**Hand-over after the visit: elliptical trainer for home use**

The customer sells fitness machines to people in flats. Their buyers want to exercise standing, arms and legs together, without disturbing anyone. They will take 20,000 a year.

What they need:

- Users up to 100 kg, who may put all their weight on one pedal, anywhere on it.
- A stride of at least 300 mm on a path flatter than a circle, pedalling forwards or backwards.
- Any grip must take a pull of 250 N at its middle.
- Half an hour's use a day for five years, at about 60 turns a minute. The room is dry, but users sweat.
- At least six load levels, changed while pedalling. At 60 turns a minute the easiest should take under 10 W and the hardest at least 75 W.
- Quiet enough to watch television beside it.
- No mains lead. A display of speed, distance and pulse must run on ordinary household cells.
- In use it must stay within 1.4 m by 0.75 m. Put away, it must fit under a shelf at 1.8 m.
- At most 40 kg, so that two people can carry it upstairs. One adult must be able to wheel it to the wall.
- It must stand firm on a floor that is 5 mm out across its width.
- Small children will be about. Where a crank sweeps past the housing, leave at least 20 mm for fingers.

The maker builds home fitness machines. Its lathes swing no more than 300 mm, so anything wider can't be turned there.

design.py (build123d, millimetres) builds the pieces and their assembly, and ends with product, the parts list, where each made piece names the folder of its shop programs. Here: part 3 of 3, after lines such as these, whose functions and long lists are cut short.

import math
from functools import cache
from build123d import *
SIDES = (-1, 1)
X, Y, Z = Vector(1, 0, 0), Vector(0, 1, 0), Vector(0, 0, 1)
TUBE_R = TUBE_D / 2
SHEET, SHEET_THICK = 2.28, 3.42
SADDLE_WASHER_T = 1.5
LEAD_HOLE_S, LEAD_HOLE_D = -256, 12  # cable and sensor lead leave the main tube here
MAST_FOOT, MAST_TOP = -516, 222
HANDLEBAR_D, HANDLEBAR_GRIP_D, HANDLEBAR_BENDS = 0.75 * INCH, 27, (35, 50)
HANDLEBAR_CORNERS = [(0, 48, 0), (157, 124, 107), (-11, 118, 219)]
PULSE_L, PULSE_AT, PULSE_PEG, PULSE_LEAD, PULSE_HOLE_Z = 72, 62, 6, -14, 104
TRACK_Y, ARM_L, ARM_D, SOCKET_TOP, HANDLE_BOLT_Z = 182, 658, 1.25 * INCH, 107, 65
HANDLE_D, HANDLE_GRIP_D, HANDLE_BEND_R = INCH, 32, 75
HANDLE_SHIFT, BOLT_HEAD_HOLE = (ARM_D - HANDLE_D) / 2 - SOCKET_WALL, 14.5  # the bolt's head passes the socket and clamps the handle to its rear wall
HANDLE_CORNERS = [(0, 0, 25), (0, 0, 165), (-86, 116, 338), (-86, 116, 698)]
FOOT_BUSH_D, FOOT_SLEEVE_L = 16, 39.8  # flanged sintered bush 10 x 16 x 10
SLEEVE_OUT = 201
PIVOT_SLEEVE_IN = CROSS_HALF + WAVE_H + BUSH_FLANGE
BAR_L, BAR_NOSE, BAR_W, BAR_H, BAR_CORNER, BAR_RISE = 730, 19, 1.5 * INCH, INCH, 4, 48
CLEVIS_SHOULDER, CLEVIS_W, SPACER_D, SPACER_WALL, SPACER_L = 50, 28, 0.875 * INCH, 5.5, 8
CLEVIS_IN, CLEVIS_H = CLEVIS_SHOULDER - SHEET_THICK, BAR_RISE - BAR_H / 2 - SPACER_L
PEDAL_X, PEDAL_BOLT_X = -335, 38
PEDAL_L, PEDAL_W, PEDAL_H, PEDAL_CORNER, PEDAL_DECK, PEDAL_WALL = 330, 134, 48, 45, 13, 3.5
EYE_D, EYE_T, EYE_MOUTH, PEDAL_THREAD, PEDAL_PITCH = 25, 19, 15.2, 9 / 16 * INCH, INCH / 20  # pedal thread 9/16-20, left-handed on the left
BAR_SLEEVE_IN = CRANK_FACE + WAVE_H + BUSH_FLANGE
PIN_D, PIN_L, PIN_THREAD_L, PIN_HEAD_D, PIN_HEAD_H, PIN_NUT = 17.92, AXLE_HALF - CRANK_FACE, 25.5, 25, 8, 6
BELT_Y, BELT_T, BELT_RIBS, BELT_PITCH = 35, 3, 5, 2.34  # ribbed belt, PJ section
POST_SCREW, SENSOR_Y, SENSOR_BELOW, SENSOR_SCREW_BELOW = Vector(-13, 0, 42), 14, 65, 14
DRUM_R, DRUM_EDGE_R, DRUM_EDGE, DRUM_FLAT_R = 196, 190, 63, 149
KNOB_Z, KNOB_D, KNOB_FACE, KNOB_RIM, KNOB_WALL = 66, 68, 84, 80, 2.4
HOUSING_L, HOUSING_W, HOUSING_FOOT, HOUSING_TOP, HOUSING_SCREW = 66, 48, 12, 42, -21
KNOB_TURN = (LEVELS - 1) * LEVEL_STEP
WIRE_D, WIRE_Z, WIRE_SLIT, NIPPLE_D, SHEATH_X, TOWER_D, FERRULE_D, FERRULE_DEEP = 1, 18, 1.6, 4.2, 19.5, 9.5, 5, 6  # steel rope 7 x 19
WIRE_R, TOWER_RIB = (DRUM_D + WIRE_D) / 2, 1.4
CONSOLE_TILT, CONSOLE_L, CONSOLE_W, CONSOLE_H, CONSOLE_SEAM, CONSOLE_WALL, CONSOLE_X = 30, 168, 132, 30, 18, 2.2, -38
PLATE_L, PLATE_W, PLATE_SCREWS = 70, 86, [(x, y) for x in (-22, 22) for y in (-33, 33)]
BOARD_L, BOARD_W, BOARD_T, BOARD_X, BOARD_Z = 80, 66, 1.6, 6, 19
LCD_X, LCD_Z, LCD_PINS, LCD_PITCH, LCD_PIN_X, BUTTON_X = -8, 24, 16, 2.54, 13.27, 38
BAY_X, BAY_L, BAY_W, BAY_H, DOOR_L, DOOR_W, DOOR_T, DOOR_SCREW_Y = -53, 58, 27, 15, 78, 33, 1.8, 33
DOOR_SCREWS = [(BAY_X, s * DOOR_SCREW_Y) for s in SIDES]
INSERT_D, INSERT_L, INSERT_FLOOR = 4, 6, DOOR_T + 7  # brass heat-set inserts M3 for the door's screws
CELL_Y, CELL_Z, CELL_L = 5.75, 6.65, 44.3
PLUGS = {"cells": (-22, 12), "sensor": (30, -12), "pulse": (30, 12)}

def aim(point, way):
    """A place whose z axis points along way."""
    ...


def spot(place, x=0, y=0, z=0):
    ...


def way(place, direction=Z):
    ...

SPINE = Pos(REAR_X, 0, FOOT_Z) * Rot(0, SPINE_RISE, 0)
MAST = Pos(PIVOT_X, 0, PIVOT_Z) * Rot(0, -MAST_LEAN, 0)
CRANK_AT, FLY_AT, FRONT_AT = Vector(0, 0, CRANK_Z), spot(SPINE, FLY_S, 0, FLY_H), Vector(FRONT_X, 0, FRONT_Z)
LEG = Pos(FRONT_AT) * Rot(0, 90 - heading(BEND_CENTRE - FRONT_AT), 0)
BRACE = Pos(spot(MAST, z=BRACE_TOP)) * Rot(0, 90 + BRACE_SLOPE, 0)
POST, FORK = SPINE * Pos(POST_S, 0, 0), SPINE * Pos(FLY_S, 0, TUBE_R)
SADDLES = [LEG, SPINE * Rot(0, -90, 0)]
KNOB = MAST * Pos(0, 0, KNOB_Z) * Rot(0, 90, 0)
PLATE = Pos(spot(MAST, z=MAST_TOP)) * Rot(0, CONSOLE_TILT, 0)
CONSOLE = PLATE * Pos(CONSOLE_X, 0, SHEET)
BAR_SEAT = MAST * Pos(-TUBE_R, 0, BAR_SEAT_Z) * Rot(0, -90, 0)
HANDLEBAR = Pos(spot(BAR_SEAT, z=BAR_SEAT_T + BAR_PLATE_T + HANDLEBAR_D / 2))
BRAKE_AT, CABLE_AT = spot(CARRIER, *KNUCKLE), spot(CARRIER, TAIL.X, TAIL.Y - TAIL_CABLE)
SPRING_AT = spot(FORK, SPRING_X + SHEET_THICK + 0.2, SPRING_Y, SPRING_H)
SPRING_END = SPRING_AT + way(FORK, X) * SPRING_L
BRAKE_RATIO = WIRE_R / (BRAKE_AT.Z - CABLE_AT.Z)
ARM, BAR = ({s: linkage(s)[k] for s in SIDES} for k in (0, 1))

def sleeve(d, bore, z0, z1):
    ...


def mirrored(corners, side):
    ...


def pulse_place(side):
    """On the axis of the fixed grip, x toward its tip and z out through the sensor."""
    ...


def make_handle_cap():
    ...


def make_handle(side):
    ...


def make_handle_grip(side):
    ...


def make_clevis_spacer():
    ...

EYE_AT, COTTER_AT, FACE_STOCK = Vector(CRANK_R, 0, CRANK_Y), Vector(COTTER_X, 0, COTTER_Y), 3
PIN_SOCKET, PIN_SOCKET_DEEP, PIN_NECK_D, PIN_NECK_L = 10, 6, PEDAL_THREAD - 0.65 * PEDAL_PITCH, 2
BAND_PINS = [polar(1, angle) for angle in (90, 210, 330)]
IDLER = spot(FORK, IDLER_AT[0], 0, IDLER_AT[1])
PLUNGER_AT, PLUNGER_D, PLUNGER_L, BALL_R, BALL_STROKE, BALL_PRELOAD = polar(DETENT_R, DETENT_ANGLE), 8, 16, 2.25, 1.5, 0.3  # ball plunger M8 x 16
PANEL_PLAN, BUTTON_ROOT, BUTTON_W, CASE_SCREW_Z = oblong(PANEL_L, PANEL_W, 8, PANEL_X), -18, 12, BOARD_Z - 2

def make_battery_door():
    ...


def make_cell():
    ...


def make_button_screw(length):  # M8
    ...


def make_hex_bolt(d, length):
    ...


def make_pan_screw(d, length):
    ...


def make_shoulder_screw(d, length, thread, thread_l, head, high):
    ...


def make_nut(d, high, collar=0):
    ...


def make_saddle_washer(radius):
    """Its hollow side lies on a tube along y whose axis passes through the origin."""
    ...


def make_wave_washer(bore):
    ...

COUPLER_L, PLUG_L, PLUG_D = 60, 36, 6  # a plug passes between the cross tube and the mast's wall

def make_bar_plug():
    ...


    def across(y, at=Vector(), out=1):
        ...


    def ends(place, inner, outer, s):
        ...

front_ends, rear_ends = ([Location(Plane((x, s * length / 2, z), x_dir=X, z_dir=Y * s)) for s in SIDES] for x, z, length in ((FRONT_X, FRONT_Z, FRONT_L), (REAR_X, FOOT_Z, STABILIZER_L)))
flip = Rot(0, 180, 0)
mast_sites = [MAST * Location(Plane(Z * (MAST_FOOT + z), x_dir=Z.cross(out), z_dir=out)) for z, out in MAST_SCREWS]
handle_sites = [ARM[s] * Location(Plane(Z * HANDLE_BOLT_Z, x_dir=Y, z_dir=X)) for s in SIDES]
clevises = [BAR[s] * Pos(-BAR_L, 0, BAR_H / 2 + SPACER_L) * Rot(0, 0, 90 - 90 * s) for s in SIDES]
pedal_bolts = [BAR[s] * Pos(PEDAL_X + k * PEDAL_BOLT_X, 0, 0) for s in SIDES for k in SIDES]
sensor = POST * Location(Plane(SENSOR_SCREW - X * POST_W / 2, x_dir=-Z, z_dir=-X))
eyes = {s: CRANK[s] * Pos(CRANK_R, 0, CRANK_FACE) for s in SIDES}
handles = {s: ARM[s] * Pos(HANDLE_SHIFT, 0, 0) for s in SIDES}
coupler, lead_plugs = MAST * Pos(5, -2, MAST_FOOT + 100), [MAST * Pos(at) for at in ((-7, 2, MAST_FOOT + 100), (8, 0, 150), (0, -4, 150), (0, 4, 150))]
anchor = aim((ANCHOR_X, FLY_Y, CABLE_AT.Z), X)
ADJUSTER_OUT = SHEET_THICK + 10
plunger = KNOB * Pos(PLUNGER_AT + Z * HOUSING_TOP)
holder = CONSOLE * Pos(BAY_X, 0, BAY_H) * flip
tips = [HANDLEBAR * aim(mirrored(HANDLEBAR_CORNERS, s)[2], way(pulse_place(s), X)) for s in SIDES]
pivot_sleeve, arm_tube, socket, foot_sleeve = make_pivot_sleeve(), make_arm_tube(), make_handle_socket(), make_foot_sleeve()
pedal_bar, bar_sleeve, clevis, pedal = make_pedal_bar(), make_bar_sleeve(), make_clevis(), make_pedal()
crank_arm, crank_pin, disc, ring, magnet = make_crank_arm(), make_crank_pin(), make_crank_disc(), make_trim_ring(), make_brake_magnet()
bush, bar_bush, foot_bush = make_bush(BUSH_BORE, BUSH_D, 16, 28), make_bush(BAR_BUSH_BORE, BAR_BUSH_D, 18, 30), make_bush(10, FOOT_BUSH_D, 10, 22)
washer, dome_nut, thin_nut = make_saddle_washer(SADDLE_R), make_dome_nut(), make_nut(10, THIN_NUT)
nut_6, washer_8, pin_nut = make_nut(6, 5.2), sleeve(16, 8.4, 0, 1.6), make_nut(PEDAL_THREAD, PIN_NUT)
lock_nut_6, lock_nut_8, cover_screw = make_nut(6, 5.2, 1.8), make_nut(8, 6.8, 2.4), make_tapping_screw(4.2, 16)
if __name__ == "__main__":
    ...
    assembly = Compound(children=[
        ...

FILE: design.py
        *[holder * aim((s * CELL_Y, -s * CELL_L / 2, CELL_Z), Y * s) * make_cell() for s in SIDES],  # Cell
        CONSOLE * make_battery_door(),  # Battery door-1
        *[CONSOLE * Pos(x, y, DOOR_T) * flip * sleeve(INSERT_D, 3, -INSERT_L, 0) for x, y in DOOR_SCREWS],  # Door insert
        *[CONSOLE * Pos(x, y, 0) * flip * make_pan_screw(3, 6) for x, y in DOOR_SCREWS],  # Door screw

        *[PLATE * Pos(x, y, 0) * flip * cover_screw for x, y in PLATE_SCREWS],  # Console screw
        *[ARM[s] * aim((0, 0, 0), Y * s) * pivot_sleeve for s in SIDES],  # Pivot sleeve
        *[ARM[s] * Pos(0, 0, -ARM_L) * arm_tube for s in SIDES],  # Arm tube
        *[ARM[s] * socket for s in SIDES],  # Handle socket
        *[ARM[s] * aim(-Z * ARM_L, Y) * foot_sleeve for s in SIDES],  # Foot sleeve
        *[p * bush for s in SIDES for p in ends(ARM[s], PIVOT_SLEEVE_IN - TRACK_Y, SLEEVE_OUT - TRACK_Y, s)],  # Arm bush
        *[p * foot_bush for s in SIDES for p in ends(ARM[s] * Pos(0, 0, -ARM_L), -FOOT_SLEEVE_L / 2, FOOT_SLEEVE_L / 2, s)],  # Foot bush
        handles[-1] * make_handle(-1),  # Left handle-1
        handles[1] * make_handle(1),  # Right handle-1
        handles[-1] * make_handle_grip(-1),  # Left grip-1
        handles[1] * make_handle_grip(1),  # Right grip-1
        *[handles[s] * Pos(mirrored(HANDLE_CORNERS, s)[3]) * make_handle_cap() for s in SIDES],  # Handle cap
        *[p * make_saddle_washer(ARM_D / 2) for p in handle_sites],  # Handle washer
        *[p * Pos(0, 0, ARM_D / 2 + SADDLE_WASHER_T) * washer_8 for p in handle_sites],  # Handle nut washer
        *[p * flip * Pos(0, 0, HANDLE_D / 2 - HANDLE_SHIFT) * make_button_screw(40) for p in handle_sites],  # Handle bolt
        *[p * Pos(0, 0, ARM_D / 2 + SADDLE_WASHER_T + 1.6) * dome_nut for p in handle_sites],  # Handle nut
        *[BAR[s] * pedal_bar for s in SIDES],  # Pedal bar
        *[BAR[s] * aim((0, 0, 0), Y * s) * bar_sleeve for s in SIDES],  # Bar sleeve
        *[p * bar_bush for s in SIDES for p in ends(BAR[s], BAR_SLEEVE_IN - TRACK_Y, SLEEVE_OUT - TRACK_Y, s)],  # Bar bush
        *[BAR[s] * Pos(-BAR_L - BAR_NOSE, 0, 0) * Rot(0, -90, 0) * make_bar_plug() for s in SIDES],  # Bar plug
        *[p * Pos(0, 0, -SPACER_L) * make_clevis_spacer() for p in clevises],  # Clevis spacer
        *[p * clevis for p in clevises],  # Clevis
        *[p * Pos(0, 0, SHEET_THICK) * make_hex_bolt(10, 50) for p in clevises],  # Clevis bolt
        *[p * Pos(0, 0, -SPACER_L - BAR_H) * flip * make_nut(10, 8.4, 3) for p in clevises],  # Clevis nut
        *[p * aim((0, -CLEVIS_IN / 2, CLEVIS_H), Y) * make_shoulder_screw(10, CLEVIS_SHOULDER, 8, 13, 16, 7) for p in clevises],  # Foot pivot
        *[p * aim((0, -CLEVIS_IN / 2 - SHEET_THICK, CLEVIS_H), -Y) * lock_nut_8 for p in clevises],  # Foot pivot nut
        *[BAR[s] * Pos(PEDAL_X, 0, BAR_H / 2) * Rot(0, 0, 90 + 90 * s) * pedal for s in SIDES],  # Pedal
        *[p * Pos(0, 0, BAR_H / 2 + PEDAL_WALL) * washer_8 for p in pedal_bolts],  # Pedal washer
        *[p * Pos(0, 0, BAR_H / 2 + PEDAL_WALL + 1.6) * make_button_screw(45) for p in pedal_bolts],  # Pedal bolt
        *[p * Pos(0, 0, -BAR_H / 2) * flip * washer_8 for p in pedal_bolts],  # Pedal nut washer
        *[p * Pos(0, 0, -BAR_H / 2 - 1.6) * flip * lock_nut_8 for p in pedal_bolts],  # Pedal nut
        eyes[1] * crank_pin,  # Crank pin-1
        eyes[-1] * crank_pin,  # Crank pin LH-1
        *[eyes[s] * make_wave_washer(18.2) for s in SIDES],  # Pin wave washer
        eyes[1] * Pos(0, 0, -EYE_T) * flip * pin_nut,  # Pin nut-1
        eyes[-1] * Pos(0, 0, -EYE_T) * flip * pin_nut,  # Pin nut LH-1
    ])

    def named(name, *numbers):
        return [f"{name}-{n}" for n in numbers or (1,)]

    def of(side, *names, each=1):
        """The copies of these pieces that belong to one side."""
        return [f"{name}-{each * (side > 0) + n + 1}" for name in names for n in range(each)]

    def handed(side, name):
        """The copy whose thread suits this side."""
        return f"{name} LH-1" if side < 0 else f"{name}-1"

    def made(material, finish, *names, **more):
        return {name: {"folder": name.lower().replace(" ", "_"), "material": material, "finish": finish, **more} for name in names}

    def bought(what, *names, **more):
        return {name: {"bought": what, **more} for name in names}

    def thread(male, d, pitch, start, end):
        return {"threads": [{"male": male, "d": d, "pitch": pitch, "from": start, "to": end}]}

    def put(copies, direction=None, travel=60, **more):
        step = {"put": [copies] if isinstance(copies, str) else copies, **more}
        return step if direction is None else {**step, "from": direction, "travel": travel}

    def group(name, *steps):
        return {"group": name, "steps": list(steps)}

    def hinge(name, on, moves, at, axis=Y, **more):
        return {"name": name, "type": "hinge", "on": on, "moves": moves, "at": at, "axis": axis, **more}

    def cable(d, finish, *points):
        """A cable through (body, place, point, direction) stations."""
        return {"d": d, "finish": finish, "through": [[body, spot(place, *point), way(place, direction)] for body, place, point, direction in points]}

    PLUNGER = "ball plunger M8 x 16, slot, steel, 15 to 30 N"
    HAND = {-1: "Left", 1: "Right"}
    PAINT, BLACK, DARK_STEEL = "#1d1d1f paint", "#1f1f21 plastic", "blackened steel"

    def into(place, length=PLUG_L):
        """The station at the top of a plug or of the coupler."""
        return "frame", place, (0, 0, length), -Z

    def out_of(place):
        return into(place, 0)

    def down_tube(y):
        return [("frame", MAST, (0, y, MAST_FOOT), -Z), ("frame", MAST, (0, y, -700), -Z), ("frame", SPINE, (-720, y, 0), X),
                ("frame", SPINE, (LEAD_HOLE_S - 42, y, -18), X), ("frame", SPINE, (LEAD_HOLE_S, y, TUBE_R), Z)]

    def linkage_steps(s):
        out, hand, up, back, bar_up, bar_back = Y * s, HAND[s], way(ARM[s]), way(ARM[s], X), way(BAR[s]), way(BAR[s], X)
        bushes = lambda name: [put(bush, out * k) for bush, k in zip(of(s, name, each=2), SIDES)]
        bar = group(f"{hand} bar", put(of(s, "Pedal bar")), put(of(s, "Bar sleeve"), bar_back), *bushes("Bar bush"), put(of(s, "Bar plug"), -bar_back),
                    put(of(s, "Clevis spacer"), bar_up), put(of(s, "Clevis"), bar_up), put(of(s, "Clevis bolt"), bar_up, 90), put(of(s, "Clevis nut"), -bar_up),
                    put(of(s, "Pedal"), bar_up), put(of(s, "Pedal washer", each=2), bar_up), put(of(s, "Pedal bolt", each=2), bar_up, 90),
                    put(of(s, "Pedal nut washer", each=2), -bar_up), put(of(s, "Pedal nut", each=2), -bar_up))
        return [group(f"{hand} linkage", put(of(s, "Pivot sleeve")), put(of(s, "Arm tube"), -up), put(of(s, "Handle socket"), up), put(of(s, "Foot sleeve"), -up), *bushes("Arm bush"), *bushes("Foot bush"),
                      bar, put(f"@{hand} bar", -bar_up), put(of(s, "Foot pivot"), out, 90), put(of(s, "Foot pivot nut"), -out)),
                put(of(s, "Axle wave washer"), out, 120), put(f"@{hand} linkage", out, 130), put(of(s, "Axle washer"), out), put(of(s, "Axle bolt"), out), put(of(s, "Bolt cap"), out),
                put(of(s, "Pin wave washer"), X), put(handed(s, "Crank pin"), out, 140), put(handed(s, "Pin nut"), path=[-out * 8, X * 260]),
                group(f"{hand} handle", put(f"{hand} handle-1"), put(f"{hand} grip-1", along=f"{hand} handle-1"), put(of(s, "Handle cap"), up)), put(f"@{hand} handle", up, 100),
                put(of(s, "Handle bolt"), -back), *[put(of(s, name), back) for name in ("Handle washer", "Handle nut washer", "Handle nut")]]

    def crank_steps(s):
        return [put(handed(s, "Crank arm"), Y * s, 100), put(of(s, "Cotter"), X * s), *[put(of(s, name), -X * s, 20) for name in ("Cotter washer", "Cotter nut")]]

    def disc_steps(s):
        out = Y * s
        return [*[put(of(s, name), out, 10, along=handed(s, "Crank arm")) for name in ("Crank disc", "Disc hub")], put(of(s, "Trim ring"), path=[out * 14, Z * s * 62, out * 80])]

    def stabilizer_steps(k):
        out, near, far = way(SADDLES[k]), 2 * k + 1, 2 * k + 2
        return [put(f"@stabilizer {k + 1}", -out), put(named("Stabilizer washer", 2 * near - 1, 2 * far - 1), -out), put(named("Stabilizer bolt", near, far), -out, 70),
                put(named("Stabilizer washer", 2 * near, 2 * far), out, 20), put(named("Stabilizer nut", near, far), out, 20)]

    front, mast_up, face, knob_out, seat_out = way(LEG), way(MAST), way(CONSOLE), way(KNOB), way(BAR_SEAT)
    sheaths = [[("frame", KNOB, (SHEATH_X, WIRE_R, WIRE_Z), X), ("frame", MAST, (WIRE_Z, WIRE_R, 0), -Z), into(coupler, COUPLER_L)],
               [out_of(coupler), *down_tube(-1.5), ("frame", anchor, (0, 0, ADJUSTER_OUT + 4), -Z)]]
    product = {
        "name": "Magnetic elliptical trainer",
        "yearly": 20000,
        "pieces": {
            **made("mild steel S235", PAINT, "Main tube", "Spigot", "Front leg", "Saddle", "Brace", "Post", "Bearing shell", "Flywheel fork", "Fork strut", "Brake plate", "Front stabilizer", "Rear stabilizer", "End plate", "Cross tube",
                   "Console plate", "Handlebar seat", "Handlebar plate", "Pivot sleeve", "Foot sleeve", "Bar sleeve", "Clevis"),
            **made("structural steel S355", PAINT, "Mast", "Handlebar", "Arm tube", "Handle socket", "Left handle", "Right handle", "Pedal bar"),
            **made("mild steel S235", "zinc steel", "Flywheel axle"),
            **made("steel C45", "zinc steel", "Swing axle"),
            **made("aluminium 6063-T6", "aluminium", "Brake band"),
            **made("steel DC01", "zinc steel", "Magnet carrier"),
            **made("structural steel S355", DARK_STEEL, "Crank axle"),
            **made("mild steel S235", DARK_STEEL, "Pulley flange", "Clevis spacer"),
            **made("alloy steel 42CrMo4", PAINT, "Crank arm", "Crank arm LH", **thread(False, PEDAL_THREAD, PEDAL_PITCH, EYE_AT + Z * EYE_T / 2, EYE_AT - Z * EYE_T / 2)),
            **made("bolt steel 23MnB4", DARK_STEEL, "Crank pin", "Crank pin LH", **thread(True, PEDAL_THREAD, PEDAL_PITCH, -Z * PIN_THREAD_L, -Z * PIN_NECK_L)),
            **made("cast iron", "dark grey paint", "Flywheel"),
            **made("spring steel", "steel", "Brake spring"),
            **made("PA6-GF30", BLACK, "Pulley"),
            **made("PP", BLACK, "Roller", "Foot cap", "Pedal"),
            **made("TPE", "black rubber", "Handle cap", "Handlebar cap", "Disc hub", "Front foot"),
            **made("acetal (POM)", BLACK, "Knob"),
            **made("ABS", "#2a2a2c plastic", "Left cover", "Right cover", "Crank disc"),
            **made("ABS", BLACK, "Knob housing", "Console base", "Console top", "Battery door"),
            **made("ABS", "#f2701d plastic", "Trim ring"),
            **made("acetal (POM)", "white plastic", "Cable drum"),
            **made("PC", "clear", "Console panel"),
            **made("FR4", "green", "Board"),
            **bought("foam grip tube 32 x 24.4 x 450", "Left grip", "Right grip", material="foam", finish="black foam", grams=20),
            **bought("foam grip tube 27 x 18.3 x 250", "Left fixed grip", "Right fixed grip", material="foam", finish="black foam", grams=11),
            **bought("hand pulse sensor, two stainless plates on a moulded base, with lead", "Pulse sensor", material="ABS", finish="stainless steel", grams=14),
            **bought("reed switch sensor 10 W, with flange and lead", "Reed sensor", material="ABS", finish=BLACK, grams=4),
            **bought("LCD glass for fitness consoles, 60 x 24, 4 x 12 segments, 16 pins, 3 V", "LCD", material="glass", finish="grey glass", grams=10),
            **bought("battery tray for two AAA cells, sprung contacts and leads, 3 V", "Battery holder", material="ABS", finish=BLACK, grams=6),
            **bought("CELL AAA", "Cell"),
            **bought("INSERT M3x6", "Door insert"),
            **{f"{name} grommet": {"bought": f"rubber grommet for a {hole} mm hole, {hole} x {bore}, {t} mm panel", "material": "rubber", "finish": "black rubber"}
               for name, hole, bore, t in (("Frame", 12, 8, 2), ("Mast", 12, 8, 2), ("Handlebar", 6, 4, 1.5))},
            **bought("Bowden cable adjuster M6 x 25", "Cable adjuster", material="steel", finish="zinc steel", grams=6, **thread(True, 6, 1, [0, 0, 0], [0, 0, -25])),
            **bought("screw nipple 8 x 9 with grub screw, for Bowden wire to 1.5 mm", "Screw nipple", material="brass", finish="brass", grams=3),
            **bought("Bowden cable coupler, slotted bracket with hook and M5 adjuster, 35 mm stroke", "Cable coupler", material="steel", finish="zinc steel", grams=10),
            **bought("in-line jack plug and socket 2.5 mm, two poles, slim body 6 x 36", "Lead plug", material="PVC", finish=BLACK, grams=3),
            **bought("round spacer M4 x 5, bore 4.3, outside 8, nylon", "Roller spacer", material="nylon", finish=BLACK),
            **bought("coiled spring pin ISO 8750 3 x 10", "Band pin", material="spring steel", finish=DARK_STEEL, grams=0.4),
            **bought("ribbed V-belt 5PJ 1041", "Belt", material="rubber", finish="black rubber", grams=45),
            **bought("ferrite arc magnet 35 x 25 x 10, Y30, radial, in pairs of one north and one south inside", "Brake magnet", material="ferrite", finish="dark grey", grams=42),
            **bought("MAGNET 10x3", "Trigger magnet"),
            **bought("BEARING 6005", "Crank bearing inner", "Crank bearing outer"),
            **bought("BEARING 6000", "Flywheel bearing inner", "Flywheel bearing outer"),
            **bought("smooth idler roller 40 x 14, bore 10, on a sealed double-row ball bearing", "Idler inner", "Idler outer", material="bearing steel 100Cr6", finish="steel"),
            **bought("flanged sintered bush 16 x 22 x 16, flange 28 x 3", "Arm bush", material="sintered bronze", finish=DARK_STEEL, grams=24),
            **bought("flanged sintered bush 18 x 24 x 18, flange 30 x 3", "Bar bush", material="sintered bronze", finish=DARK_STEEL, grams=29),
            **bought("flanged sintered bush 10 x 16 x 10, flange 22 x 3", "Foot bush", material="sintered bronze", finish=DARK_STEEL, grams=12),
            **bought(PLUNGER, "Plunger body", material="mild steel", finish=DARK_STEEL, **thread(True, PLUNGER_D, 1.25, [0, 0, -PLUNGER_L], [0, 0, 0])),
            **bought(PLUNGER, "Plunger ball", material="hardened steel", finish="steel"),
            **{f"{name} wave washer": {"bought": f"wave spring washer {d} x 24 x 0.25, for {d} mm shaft, 30 N", "material": "spring steel", "finish": "bright steel", "grams": 0.4, "flexible": True}
               for name, d in (("Axle", 17), ("Pin", 18))},
            **bought("crank cotter pin 9.5 x 50, M6", "Cotter", material="steel", finish="zinc steel", grams=21, **thread(True, 6, 1, [0, 0, -12], [0, 0, -28.5])),
            **{name: {"bought": f"thin nut 9/16-20, {hand} hand, 19 x 6", "material": "steel", "finish": DARK_STEEL, "grams": 7, **thread(False, PEDAL_THREAD, PEDAL_PITCH, [0, 0, 0], [0, 0, PIN_NUT])}
               for name, hand in (("Pin nut", "right"), ("Pin nut LH", "left"))},
            **bought("shoulder screw 10 x 50, M8, ISO 7379, 12.9", "Foot pivot", material="alloy steel 12.9", finish=DARK_STEEL, grams=45, **thread(True, 8, 1.25, [0, 0, -2.8], [0, 0, -13])),
            **bought("shoulder screw 8 x 40, M6, ISO 7379, 12.9", "Brake pivot", material="alloy steel 12.9", finish=DARK_STEEL, grams=23, **thread(True, 6, 1, [0, 0, -2.6], [0, 0, -11])),
            **bought("saddle washer M8 for tube 50", "Stabilizer washer", "Mast washer", material="steel", finish=DARK_STEEL, grams=3),
            **bought("saddle washer M8 for tube 32", "Handle washer", material="steel", finish=DARK_STEEL, grams=3),
            **bought("large or penny washer ISO7093 M8, 24 x 2", "Axle washer", material="steel", finish=DARK_STEEL, grams=6),
            **bought("large or penny washer ISO7093 M6, 18 x 1.6", "Pulley washer", material="steel", finish="zinc steel", grams=3),
            **bought("large or penny washer ISO7093 M4, 12 x 1", "Roller washer", "Front foot washer", material="steel", finish=DARK_STEEL, grams=1),
            **bought("domed bolt cap for a 13 mm hexagon", "Bolt cap", material="polyethylene", finish=BLACK, grams=2),
            **bought("tube end plug for tube 38 x 25 x 1-3", "Bar plug", material="polyethylene", finish=BLACK, grams=5),  # its ribs are drawn as squeezed flat
            **{name: {"bought": what, "finish": DARK_STEEL} for name, what in {
                "Stabilizer bolt": "ISO7380 M8x60", "Mast screw": "ISO7380 M8x12", "Handlebar screw": "ISO7380 M8x16", "Handle bolt": "ISO7380 M8x40", "Pedal bolt": "ISO7380 M8x45",
                "Handle nut": "DIN1587 M8", "Foot pivot nut": "ISO7040 M8", "Clevis nut": "ISO7040 M10", "Handle nut washer": "ISO7089 M8",
                "Roller screw": "ISO7045 M4x12", "Cover screw": "TAPPING 4.2x16", "Fork screw": "ISO7045 M4x8", "Housing screw": "TAPPING 4.2x60", "Console screw": "TAPPING 4.2x16", "Front foot screw": "TAPPING 4.2x16", "Door screw": "ISO7045 M3x6",
                "Pulse screw": "TAPPING 2.9x13"}.items()},
            **{name: {"bought": what} for name, what in {
                "Stabilizer nut": "DIN1587 M8", "Pulley bolt": "ISO4017 M6x20", "Stop screw": "ISO4017 M6x30", "Axle bolt": "ISO4017 M8x16", "Idler bolt": "ISO4017 M10x30", "Clevis bolt": "ISO4017 M10x50",
                "Pulley nut": "ISO7040 M6", "Brake pivot nut": "ISO7040 M6", "Pedal nut": "ISO7040 M8", "Stop nut": "ISO4032 M6", "Axle nut": "ISO4032 M10", "Bearing nut": "ISO4035 M10", "Idler nut": "ISO4035 M10",
                "Pedal washer": "ISO7089 M8", "Brake washer": "ISO7089 M8", "Adjuster nut": "ISO4032 M6", "Pedal nut washer": "ISO7089 M8",
                "Jack screw": "ISO4017 M6x60", "Jack nut": "ISO4032 M6", "Cotter washer": "ISO7089 M6", "Cotter nut": "ISO4032 M6",
                "Sensor screw": "TAPPING 2.9x9.5", "Case screw": "TAPPING 2.9x9.5", "Knob screw": "TAPPING 3.5x13"}.items()},
        },
        "bodies": {
            "frame": ["Main tube-1"],
            "crank": ["Crank axle-1", "Pulley flange-1", "Pulley-1", "Trigger magnet-1", *[handed(s, name) for s in SIDES for name in ("Crank arm", "Crank pin", "Pin nut")],
                      *[c for s in SIDES for c in of(s, "Crank bearing inner", "Cotter", "Cotter washer", "Cotter nut", "Pin wave washer") + of(s, "Pulley washer", "Pulley bolt", "Pulley nut", each=2)]],
            "flywheel": ["Flywheel-1", "Brake band-1", *named("Band pin", 1, 2, 3), *named("Flywheel bearing outer", 1, 2)],
            "idler": ["Idler outer-1"],
            "brake": ["Magnet carrier-1", "Screw nipple-1", *named("Brake magnet", 1, 2, 3, 4)],
            "knob": ["Knob-1", "Cable drum-1", "Knob screw-1"],
            "ball": ["Plunger ball-1"],
            "coupler": ["Cable coupler-1"],
            **{f"{HAND[s]} roller": of(s, "Roller") for s in SIDES},
            **{f"{HAND[s]} arm": [f"{HAND[s]} handle-1", f"{HAND[s]} grip-1", *of(s, "Pivot sleeve", "Arm tube", "Handle socket", "Foot sleeve", "Handle cap", "Handle bolt", "Handle nut"),
                                  *of(s, "Handle washer", "Handle nut washer"), *of(s, "Arm bush", "Foot bush", each=2)] for s in SIDES},
            **{f"{HAND[s]} bar": [*of(s, "Pedal bar", "Bar sleeve", "Bar plug", "Clevis spacer", "Clevis", "Clevis bolt", "Clevis nut", "Foot pivot", "Foot pivot nut", "Pedal"),
                                  *of(s, "Bar bush", "Pedal washer", "Pedal bolt", "Pedal nut washer", "Pedal nut", each=2)] for s in SIDES},
        },

        "joins": [
            # MIG welds; the spigot is plug-welded through two holes, and its seam at the tube's end is dressed flush
            *[["Main tube-1", c, "weld"] for c in ("Spigot-1", "Front leg-1", "Saddle-2", "Brace-1", "Post-1", "Flywheel fork-1", "Fork strut-1")], ["Flywheel fork-1", "Fork strut-1", "weld"],
            ["Front leg-1", "Saddle-1", "weld"], ["Post-1", "Bearing shell-1", "weld"], ["Post-1", "Brake plate-1", "weld"], ["Crank axle-1", "Pulley flange-1", "weld"],
            *[["Mast-1", c, "weld"] for c in ("Cross tube-1", "Console plate-1", "Handlebar seat-1")], ["Handlebar-1", "Handlebar plate-1", "weld"],
            *[[c, "Front stabilizer-1", "weld"] for c in named("End plate", 1, 2)],
            *[[*of(s, a, b), "weld"] for s in SIDES for a, b in (("Pivot sleeve", "Arm tube"), ("Pivot sleeve", "Handle socket"), ("Arm tube", "Foot sleeve"), ("Pedal bar", "Bar sleeve"))],
            *[[*of(s, a), c, "press"] for s in SIDES for a, b in (("Pivot sleeve", "Arm bush"), ("Foot sleeve", "Foot bush"), ("Bar sleeve", "Bar bush")) for c in of(s, b, each=2)],
            *[[*of(s, a), b, "press"] for s in SIDES for a, b in (
                ("Crank bearing outer", "Bearing shell-1"), ("Crank bearing inner", "Crank axle-1"), ("Flywheel bearing outer", "Flywheel-1"),
                ("Foot cap", "Rear stabilizer-1"), ("Handlebar cap", "Handlebar-1"), ("Handle cap", f"{HAND[s]} handle-1"))],
            *[[*of(s, a), b, "snap"] for s in SIDES for a, b in (("Trim ring", f"{HAND[s]} cover-1"), ("Disc hub", *of(s, "Crank disc")))],
            ["Brake band-1", "Flywheel-1", "press"], *[[c, "Flywheel-1", "press"] for c in named("Band pin", 1, 2, 3)],  # the band is shrunk on hot, then drilled with the rim and pinned
            *[[*of(s, a, b), "press"] for s in SIDES for a, b in (("Bar plug", "Pedal bar"), ("Bolt cap", "Axle bolt"))],
            *[[f"{HAND[s]} {a}-1", b, "press"] for s in SIDES for a, b in (("grip", f"{HAND[s]} handle-1"), ("fixed grip", "Handlebar-1"))],
            *[[c, "Magnet carrier-1", "glue"] for c in named("Brake magnet", 1, 2, 3, 4)],  # poles alternate toward the band: north, south, north, south
            ["Frame grommet-1", "Main tube-1", "snap"], ["Mast grommet-1", "Mast-1", "snap"], ["Handlebar grommet-1", "Handlebar-1", "snap"],
            ["Trigger magnet-1", "Pulley-1", "glue"],
            *[[c, "Console base-1", "press"] for c in named("Door insert", 1, 2)],  # pressed in hot
            ["Console panel-1", "Console top-1", "glue"], ["Battery holder-1", "Console base-1", "glue"], ["LCD-1", "Board-1", "solder"],
        ],

        "joints": [
            hinge("crank", "frame", "crank", CRANK_AT, -Y), hinge("flywheel", "frame", "flywheel", FLY_AT, -Y), hinge("idler", "frame", "idler", IDLER + Y * BELT_Y, -Y),
            *[hinge(f"{HAND[s]} pin", "crank", f"{HAND[s]} bar", BAR[s].position) for s in SIDES],
            *[hinge(f"{HAND[s]} swing", "frame", f"{HAND[s]} arm", ARM[s].position) for s in SIDES],
            *[hinge(f"{HAND[s]} roller", "frame", f"{HAND[s]} roller", p.position) for s, p in zip(SIDES, front_ends)],
            hinge("knob", "frame", "knob", spot(KNOB, z=HOUSING_TOP), knob_out, range=[0, KNOB_TURN], holds_by=["Plunger ball-1", "Knob-1"]),
            hinge("brake", "frame", "brake", BRAKE_AT, -Y, range=[0, KNOB_TURN * BRAKE_RATIO]),
            hinge("coupler", "frame", "coupler", coupler.position, mast_up, slack=True),  # it hangs on the cable, inside the mast
            {"name": "detent", "type": "slide", "on": "frame", "moves": "ball", "at": plunger.position, "axis": -knob_out, "range": [-BALL_PRELOAD, BALL_STROKE - BALL_PRELOAD]},
        ],
        "stops": [*[{"joint": "knob", "at": a, "between": ["Knob-1", "Knob housing-1"]} for a in (0, KNOB_TURN)], {"joint": "brake", "at": 0, "between": ["Magnet carrier-1", "Stop screw-1"]}],
        # The button's post has 0.4 of air, then presses the switch on the board, which is drawn rigid
        "limbs": [{"name": "mode button", "of": "Console top-1", "box": [[BUTTON_X - BUTTON_W / 2 - 0.2, BUTTON_ROOT, BOARD_Z + 4], [BUTTON_X + BUTTON_W / 2 + 0.2, BUTTON_W - 1.3, CONSOLE_H + 1]],
                   "at": spot(CONSOLE, BUTTON_X, BUTTON_ROOT, CONSOLE_H - CONSOLE_WALL / 2), "axis": -way(CONSOLE, X), "range": [0, 2.1]}],
        "loops": [{"between": [f"{HAND[s]} bar", f"{HAND[s]} arm"], "at": spot(ARM[s], z=-ARM_L), "axis": Y} for s in SIDES],
        "couples": [{"follows": "flywheel", "drive": "crank", "between": ["Flywheel-1", "Pulley-1"], "belt": "Belt-1"},
                    {"follows": "idler", "drive": "crank", "between": ["Idler outer-1", "Pulley-1"], "belt": "Belt-1", "crossed": True},
                    {"follows": "brake", "drive": "knob", "ratio": BRAKE_RATIO, "cable": True}],
        "followers": [{"joint": "detent", "between": ["Plunger ball-1", "Knob-1"], "toward": -1}],
        "springs": [{"copy": "Brake spring-1", "from": ["frame", SPRING_AT], "to": ["brake", SPRING_END]}],
        "cables": [
            # Bowden cable from the knob's drum to the magnet carrier, in two lengths that are hooked together at the mast's foot.
            # The wire is drawn in one, and without the 30 mm that it winds onto the drum
            # The mast's cable and lead are cut 170 mm longer than drawn, so that they reach out of its foot to be joined; the slack is pushed down into the frame
            cable(WIRE_D, "steel", ("knob", KNOB, (0, WIRE_R, WIRE_Z), X), *sheaths[0], *sheaths[1], ("brake", Pos(), CABLE_AT - X * 10, -X)),
            *[cable(4, "black rubber", *sheath) for sheath in sheaths],
            # Leads from the board: a pair to the reed sensor and a pair to each pulse sensor, which part at the plugs, and one to each pole of the cells
            cable(2.5, "black rubber", ("frame", CONSOLE, (*PLUGS["sensor"], BOARD_Z), -Z), ("frame", PLATE, (0, -3, 0), -Z), into(lead_plugs[1])),
            cable(2.5, "black rubber", out_of(lead_plugs[1]), ("frame", MAST, (-12, -9, KNOB_Z - HOUSING_SCREW), -Z), *[("frame", MAST, (-19, -4, z), -Z) for z in (16, -16)], into(lead_plugs[0])),
            cable(2.5, "black rubber", out_of(lead_plugs[0]), *down_tube(2), ("frame", POST, (-30, 0, 100), Z), ("frame", sensor, (-SENSOR_SCREW_BELOW, 12, 3), -Y)),
            *[cable(2, "black rubber", ("frame", CONSOLE, (PLUGS["pulse"][0], PLUGS["pulse"][1] + s, BOARD_Z), -Z), ("frame", PLATE, (0, 3 + s, 0), -Z), into(plug)) for s, plug in zip(SIDES, lead_plugs[2:])],
            *[cable(2, "black rubber", out_of(plug), ("frame", MAST, (-8, s, PULSE_HOLE_Z + 12), -Z), ("frame", MAST, (-TUBE_R, s, PULSE_HOLE_Z), -X), ("frame", MAST, (-TUBE_R - 22, s, PULSE_HOLE_Z + 14), Z),
                    ("frame", HANDLEBAR, (0, s, -HANDLEBAR_D / 2), Z), ("frame", HANDLEBAR, (0, s * 25, 0), Y * s),
                    *[("frame", HANDLEBAR, a + (b - a) * f, (b - a).normalized()) for (a, b), f in ((mirrored(HANDLEBAR_CORNERS, s)[:2], 0.15), (mirrored(HANDLEBAR_CORNERS, s)[:2], 0.62), (mirrored(HANDLEBAR_CORNERS, s)[1:], 0.38))],
                    ("frame", HANDLEBAR * pulse_place(s), (PULSE_LEAD, 0, HANDLEBAR_GRIP_D / 2), Z)) for s, plug in zip(SIDES, lead_plugs[2:])],
            *[cable(1.2, colour, ("frame", CONSOLE, (BAY_X + s * CELL_Y, 26, BAY_H - CELL_Z), Y), ("frame", CONSOLE, (BAY_X + s * 0.7, BAY_L / 2 - 2, BAY_H + 2), Z),
                    ("frame", CONSOLE, (PLUGS["cells"][0] - 8, PLUGS["cells"][1] + s, BOARD_Z - 5), X), ("frame", CONSOLE, (PLUGS["cells"][0], PLUGS["cells"][1] + s, BOARD_Z), Z)) for s, colour in zip(SIDES, ("red rubber", "black rubber"))],
        ],
        "order": [
            # Welded frame
            put("Main tube-1"), put("Spigot-1", mast_up), put("Front leg-1", -front), put("Saddle-1", -front), put("Saddle-2", way(SPINE, X)), put("Brace-1", -way(BRACE, X)),
            group("post", put("Post-1"), put("Bearing shell-1", way(SPINE))), put("@post", way(SPINE)), put("Flywheel fork-1", way(SPINE)), put("Fork strut-1", Y), put("Brake plate-1", -Y),
            # Drive and brake
            put("Frame grommet-1", way(SPINE), 20), put("Reed sensor-1", -way(SPINE, X)), put("Sensor screw-1", -way(SPINE, X)),
            put("Stop screw-1", -way(SPINE, X)), put("Stop nut-1", way(SPINE, X), 45),
            group("carrier", put("Magnet carrier-1"), put(named("Brake magnet", 1, 2, 3, 4), -X)), put("Brake washer-1", Y, 40), put("@carrier", Y, 90),
            put("Brake washer-2", Y, 40), put("Brake pivot-1", Y), put("Brake pivot nut-1", -Y), put("Brake spring-1", path=[way(SPINE) * 20, -X * 200]),
            group("axle", put("Crank axle-1"), put("Pulley flange-1", Y), put("Pulley-1", -Y, 120), *[put(named(name, 1, 2, 3, 4), -Y) for name in ("Pulley washer", "Pulley bolt")],
                  put(named("Pulley nut", 1, 2, 3, 4), Y), put("Trigger magnet-1", -Y)),
            put(of(1, "Crank bearing inner", "Crank bearing outer"), Y), put("@axle", Y, 140), put(of(-1, "Crank bearing inner", "Crank bearing outer"), -Y),
            group("idler", put(["Idler inner-1", "Idler outer-1"]), put("Idler bolt-1", -Y), put("Idler nut-1", Y)), put("@idler", -Y, 30), put("Idler nut-2", Y),
            group("jack", put("Jack screw-1"), put("Jack nut-1", -way(SPINE))), put("@jack", way(SPINE)),
            group("flywheel", put("Flywheel-1"), put("Brake band-1", -Y),
                  *[put(f"Band pin-{k + 1}", way(across(0), out), 20) for k, out in enumerate(BAND_PINS)],
                  put(of(-1, "Flywheel bearing inner", "Flywheel bearing outer"), -Y), put("Flywheel axle-1", Y, 110),
                  put(of(1, "Flywheel bearing inner", "Flywheel bearing outer"), Y), *[put(of(s, "Bearing nut"), Y * s) for s in SIDES]),
            put("@flywheel", path=[way(SPINE, X) * -36, (Z - X * 0.5) * 200]),
            put("Belt-1", in_place="wound"),  # the endless belt is hung on the hub before the flywheel goes into the fork
            *[put(of(s, "Axle nut"), Y * s) for s in SIDES],
            group("adjuster", put("Cable adjuster-1"), put("Adjuster nut-1", -X, 30)), put("@adjuster", path=[X * 16, Y * 20]), put("Adjuster nut-2", path=[-X * 12.5, Y * 20]),
            put("Screw nipple-1", path=[-X * 4, Y * 30]),
            # The cotters are driven while the drive is open; then covers, discs and rings are passed over the cranks
            *crank_steps(-1), *crank_steps(1),
            put("Right cover-1", turn={"at": CRANK_AT + Z * (DRUM_R + 1), "axis": X, "angle": 12}, path=[Z * 70, Y * 160]), put(["Fork screw-2", "Cover screw-2"], Y, 90),
            put("Left cover-1", path=[-Y * 30, -Z * 70, -Y * 120]), put(["Fork screw-1", "Cover screw-1"], -Y, 90), put(named("Cover screw", 3, 4, 5), Y, 130),
            *disc_steps(-1), *disc_steps(1),
            # Stabilizers
            group("stabilizer 1", put("Front stabilizer-1"), *[put(of(s, name), Y * s) for s in SIDES for name in ("End plate", "Roller", "Roller spacer", "Roller washer", "Roller screw")],
                  *[put(of(s, name), X) for s in SIDES for name in ("Front foot", "Front foot washer", "Front foot screw")]), *stabilizer_steps(0),
            group("stabilizer 2", put("Rear stabilizer-1"), *[put(of(s, "Foot cap"), Y * s) for s in SIDES]), *stabilizer_steps(1),
            # The mast takes its knob, upper cable and lead; these are joined to the frame's, and the cable is set at the coupler, before it goes onto the spigot
            group("mast", put("Mast-1"), put("Cross tube-1", Y, 140), put("Console plate-1", face), put("Handlebar seat-1", seat_out), put("Mast grommet-1", seat_out, 20),
                  group("knob", put("Knob housing-1"), put(["Plunger body-1", "Plunger ball-1"], -knob_out), put("Cable drum-1", -knob_out), put("Knob-1", knob_out), put("Knob screw-1", -knob_out)),
                  put("@knob", knob_out), put("Housing screw-1", -knob_out, 70)),
            put(["Cable coupler-1", "Lead plug-1"], mast_up), put("@mast", mast_up, 200),
            *[put(f"{name}-{k + 1}", way(p)) for k, p in enumerate(mast_sites) for name in ("Mast washer", "Mast screw")],
            put("Lead plug-2", path=[-knob_out * 8, mast_up * 120]), put(named("Lead plug", 3, 4), mast_up, 120),
            group("console", put("Console base-1"), put(named("Door insert", 1, 2), -face), put("Battery holder-1", -face), group("board", put("Board-1"), put("LCD-1", face)), put("@board", face), put("Console top-1", face),
                  put(named("Case screw", 1, 2, 3, 4), -face), put("Console panel-1", face), put(named("Cell", 1, 2), -face), put("Battery door-1", -face), put(named("Door screw", 1, 2), -face)),
            put("@console", face), put(named("Console screw", 1, 2, 3, 4), -face, 19),
            group("handlebar", put("Handlebar-1"), put("Handlebar plate-1", -seat_out), put("Handlebar grommet-1", -Z, 20), *[step for s, tip in zip(SIDES, tips) for step in (
                put(f"{HAND[s]} fixed grip-1", along="Handlebar-1"), put(of(s, "Pulse sensor"), way(pulse_place(s))), put(of(s, "Pulse screw"), -way(pulse_place(s)), 25),
                put(of(s, "Handlebar cap"), way(tip)))]),
            put("@handlebar", seat_out, 20), put(named("Handlebar screw", 1, 2, 3, 4), seat_out, 20),
            # Linkage
            put("Swing axle-1", Y, 320), *linkage_steps(-1), *linkage_steps(1),
        ],
        "show": [{"move": {"knob": 120}, "seconds": 1}, {"move": {"crank": 1080}, "seconds": 4.5, "steady": True}, {"move": {"knob": 0}, "seconds": 0.8}],
        "carries": [{"on": ["Pedal-1"], "newtons": 1130}],
        "spec": {"volts": 3, "grams": 34000, "size": [None, None, 1600],
                 "loads": [{"on": "Left handle-1", "newtons": 300, "way": X, "at": spot(ARM[-1], *mirrored(HANDLE_CORNERS, -1)[3] - Z * 180)},
                           {"on": "Handlebar-1", "newtons": 300, "way": X, "at": spot(HANDLEBAR * pulse_place(-1))}, {"joint": "knob", "newton_metres": 3}]},
    }
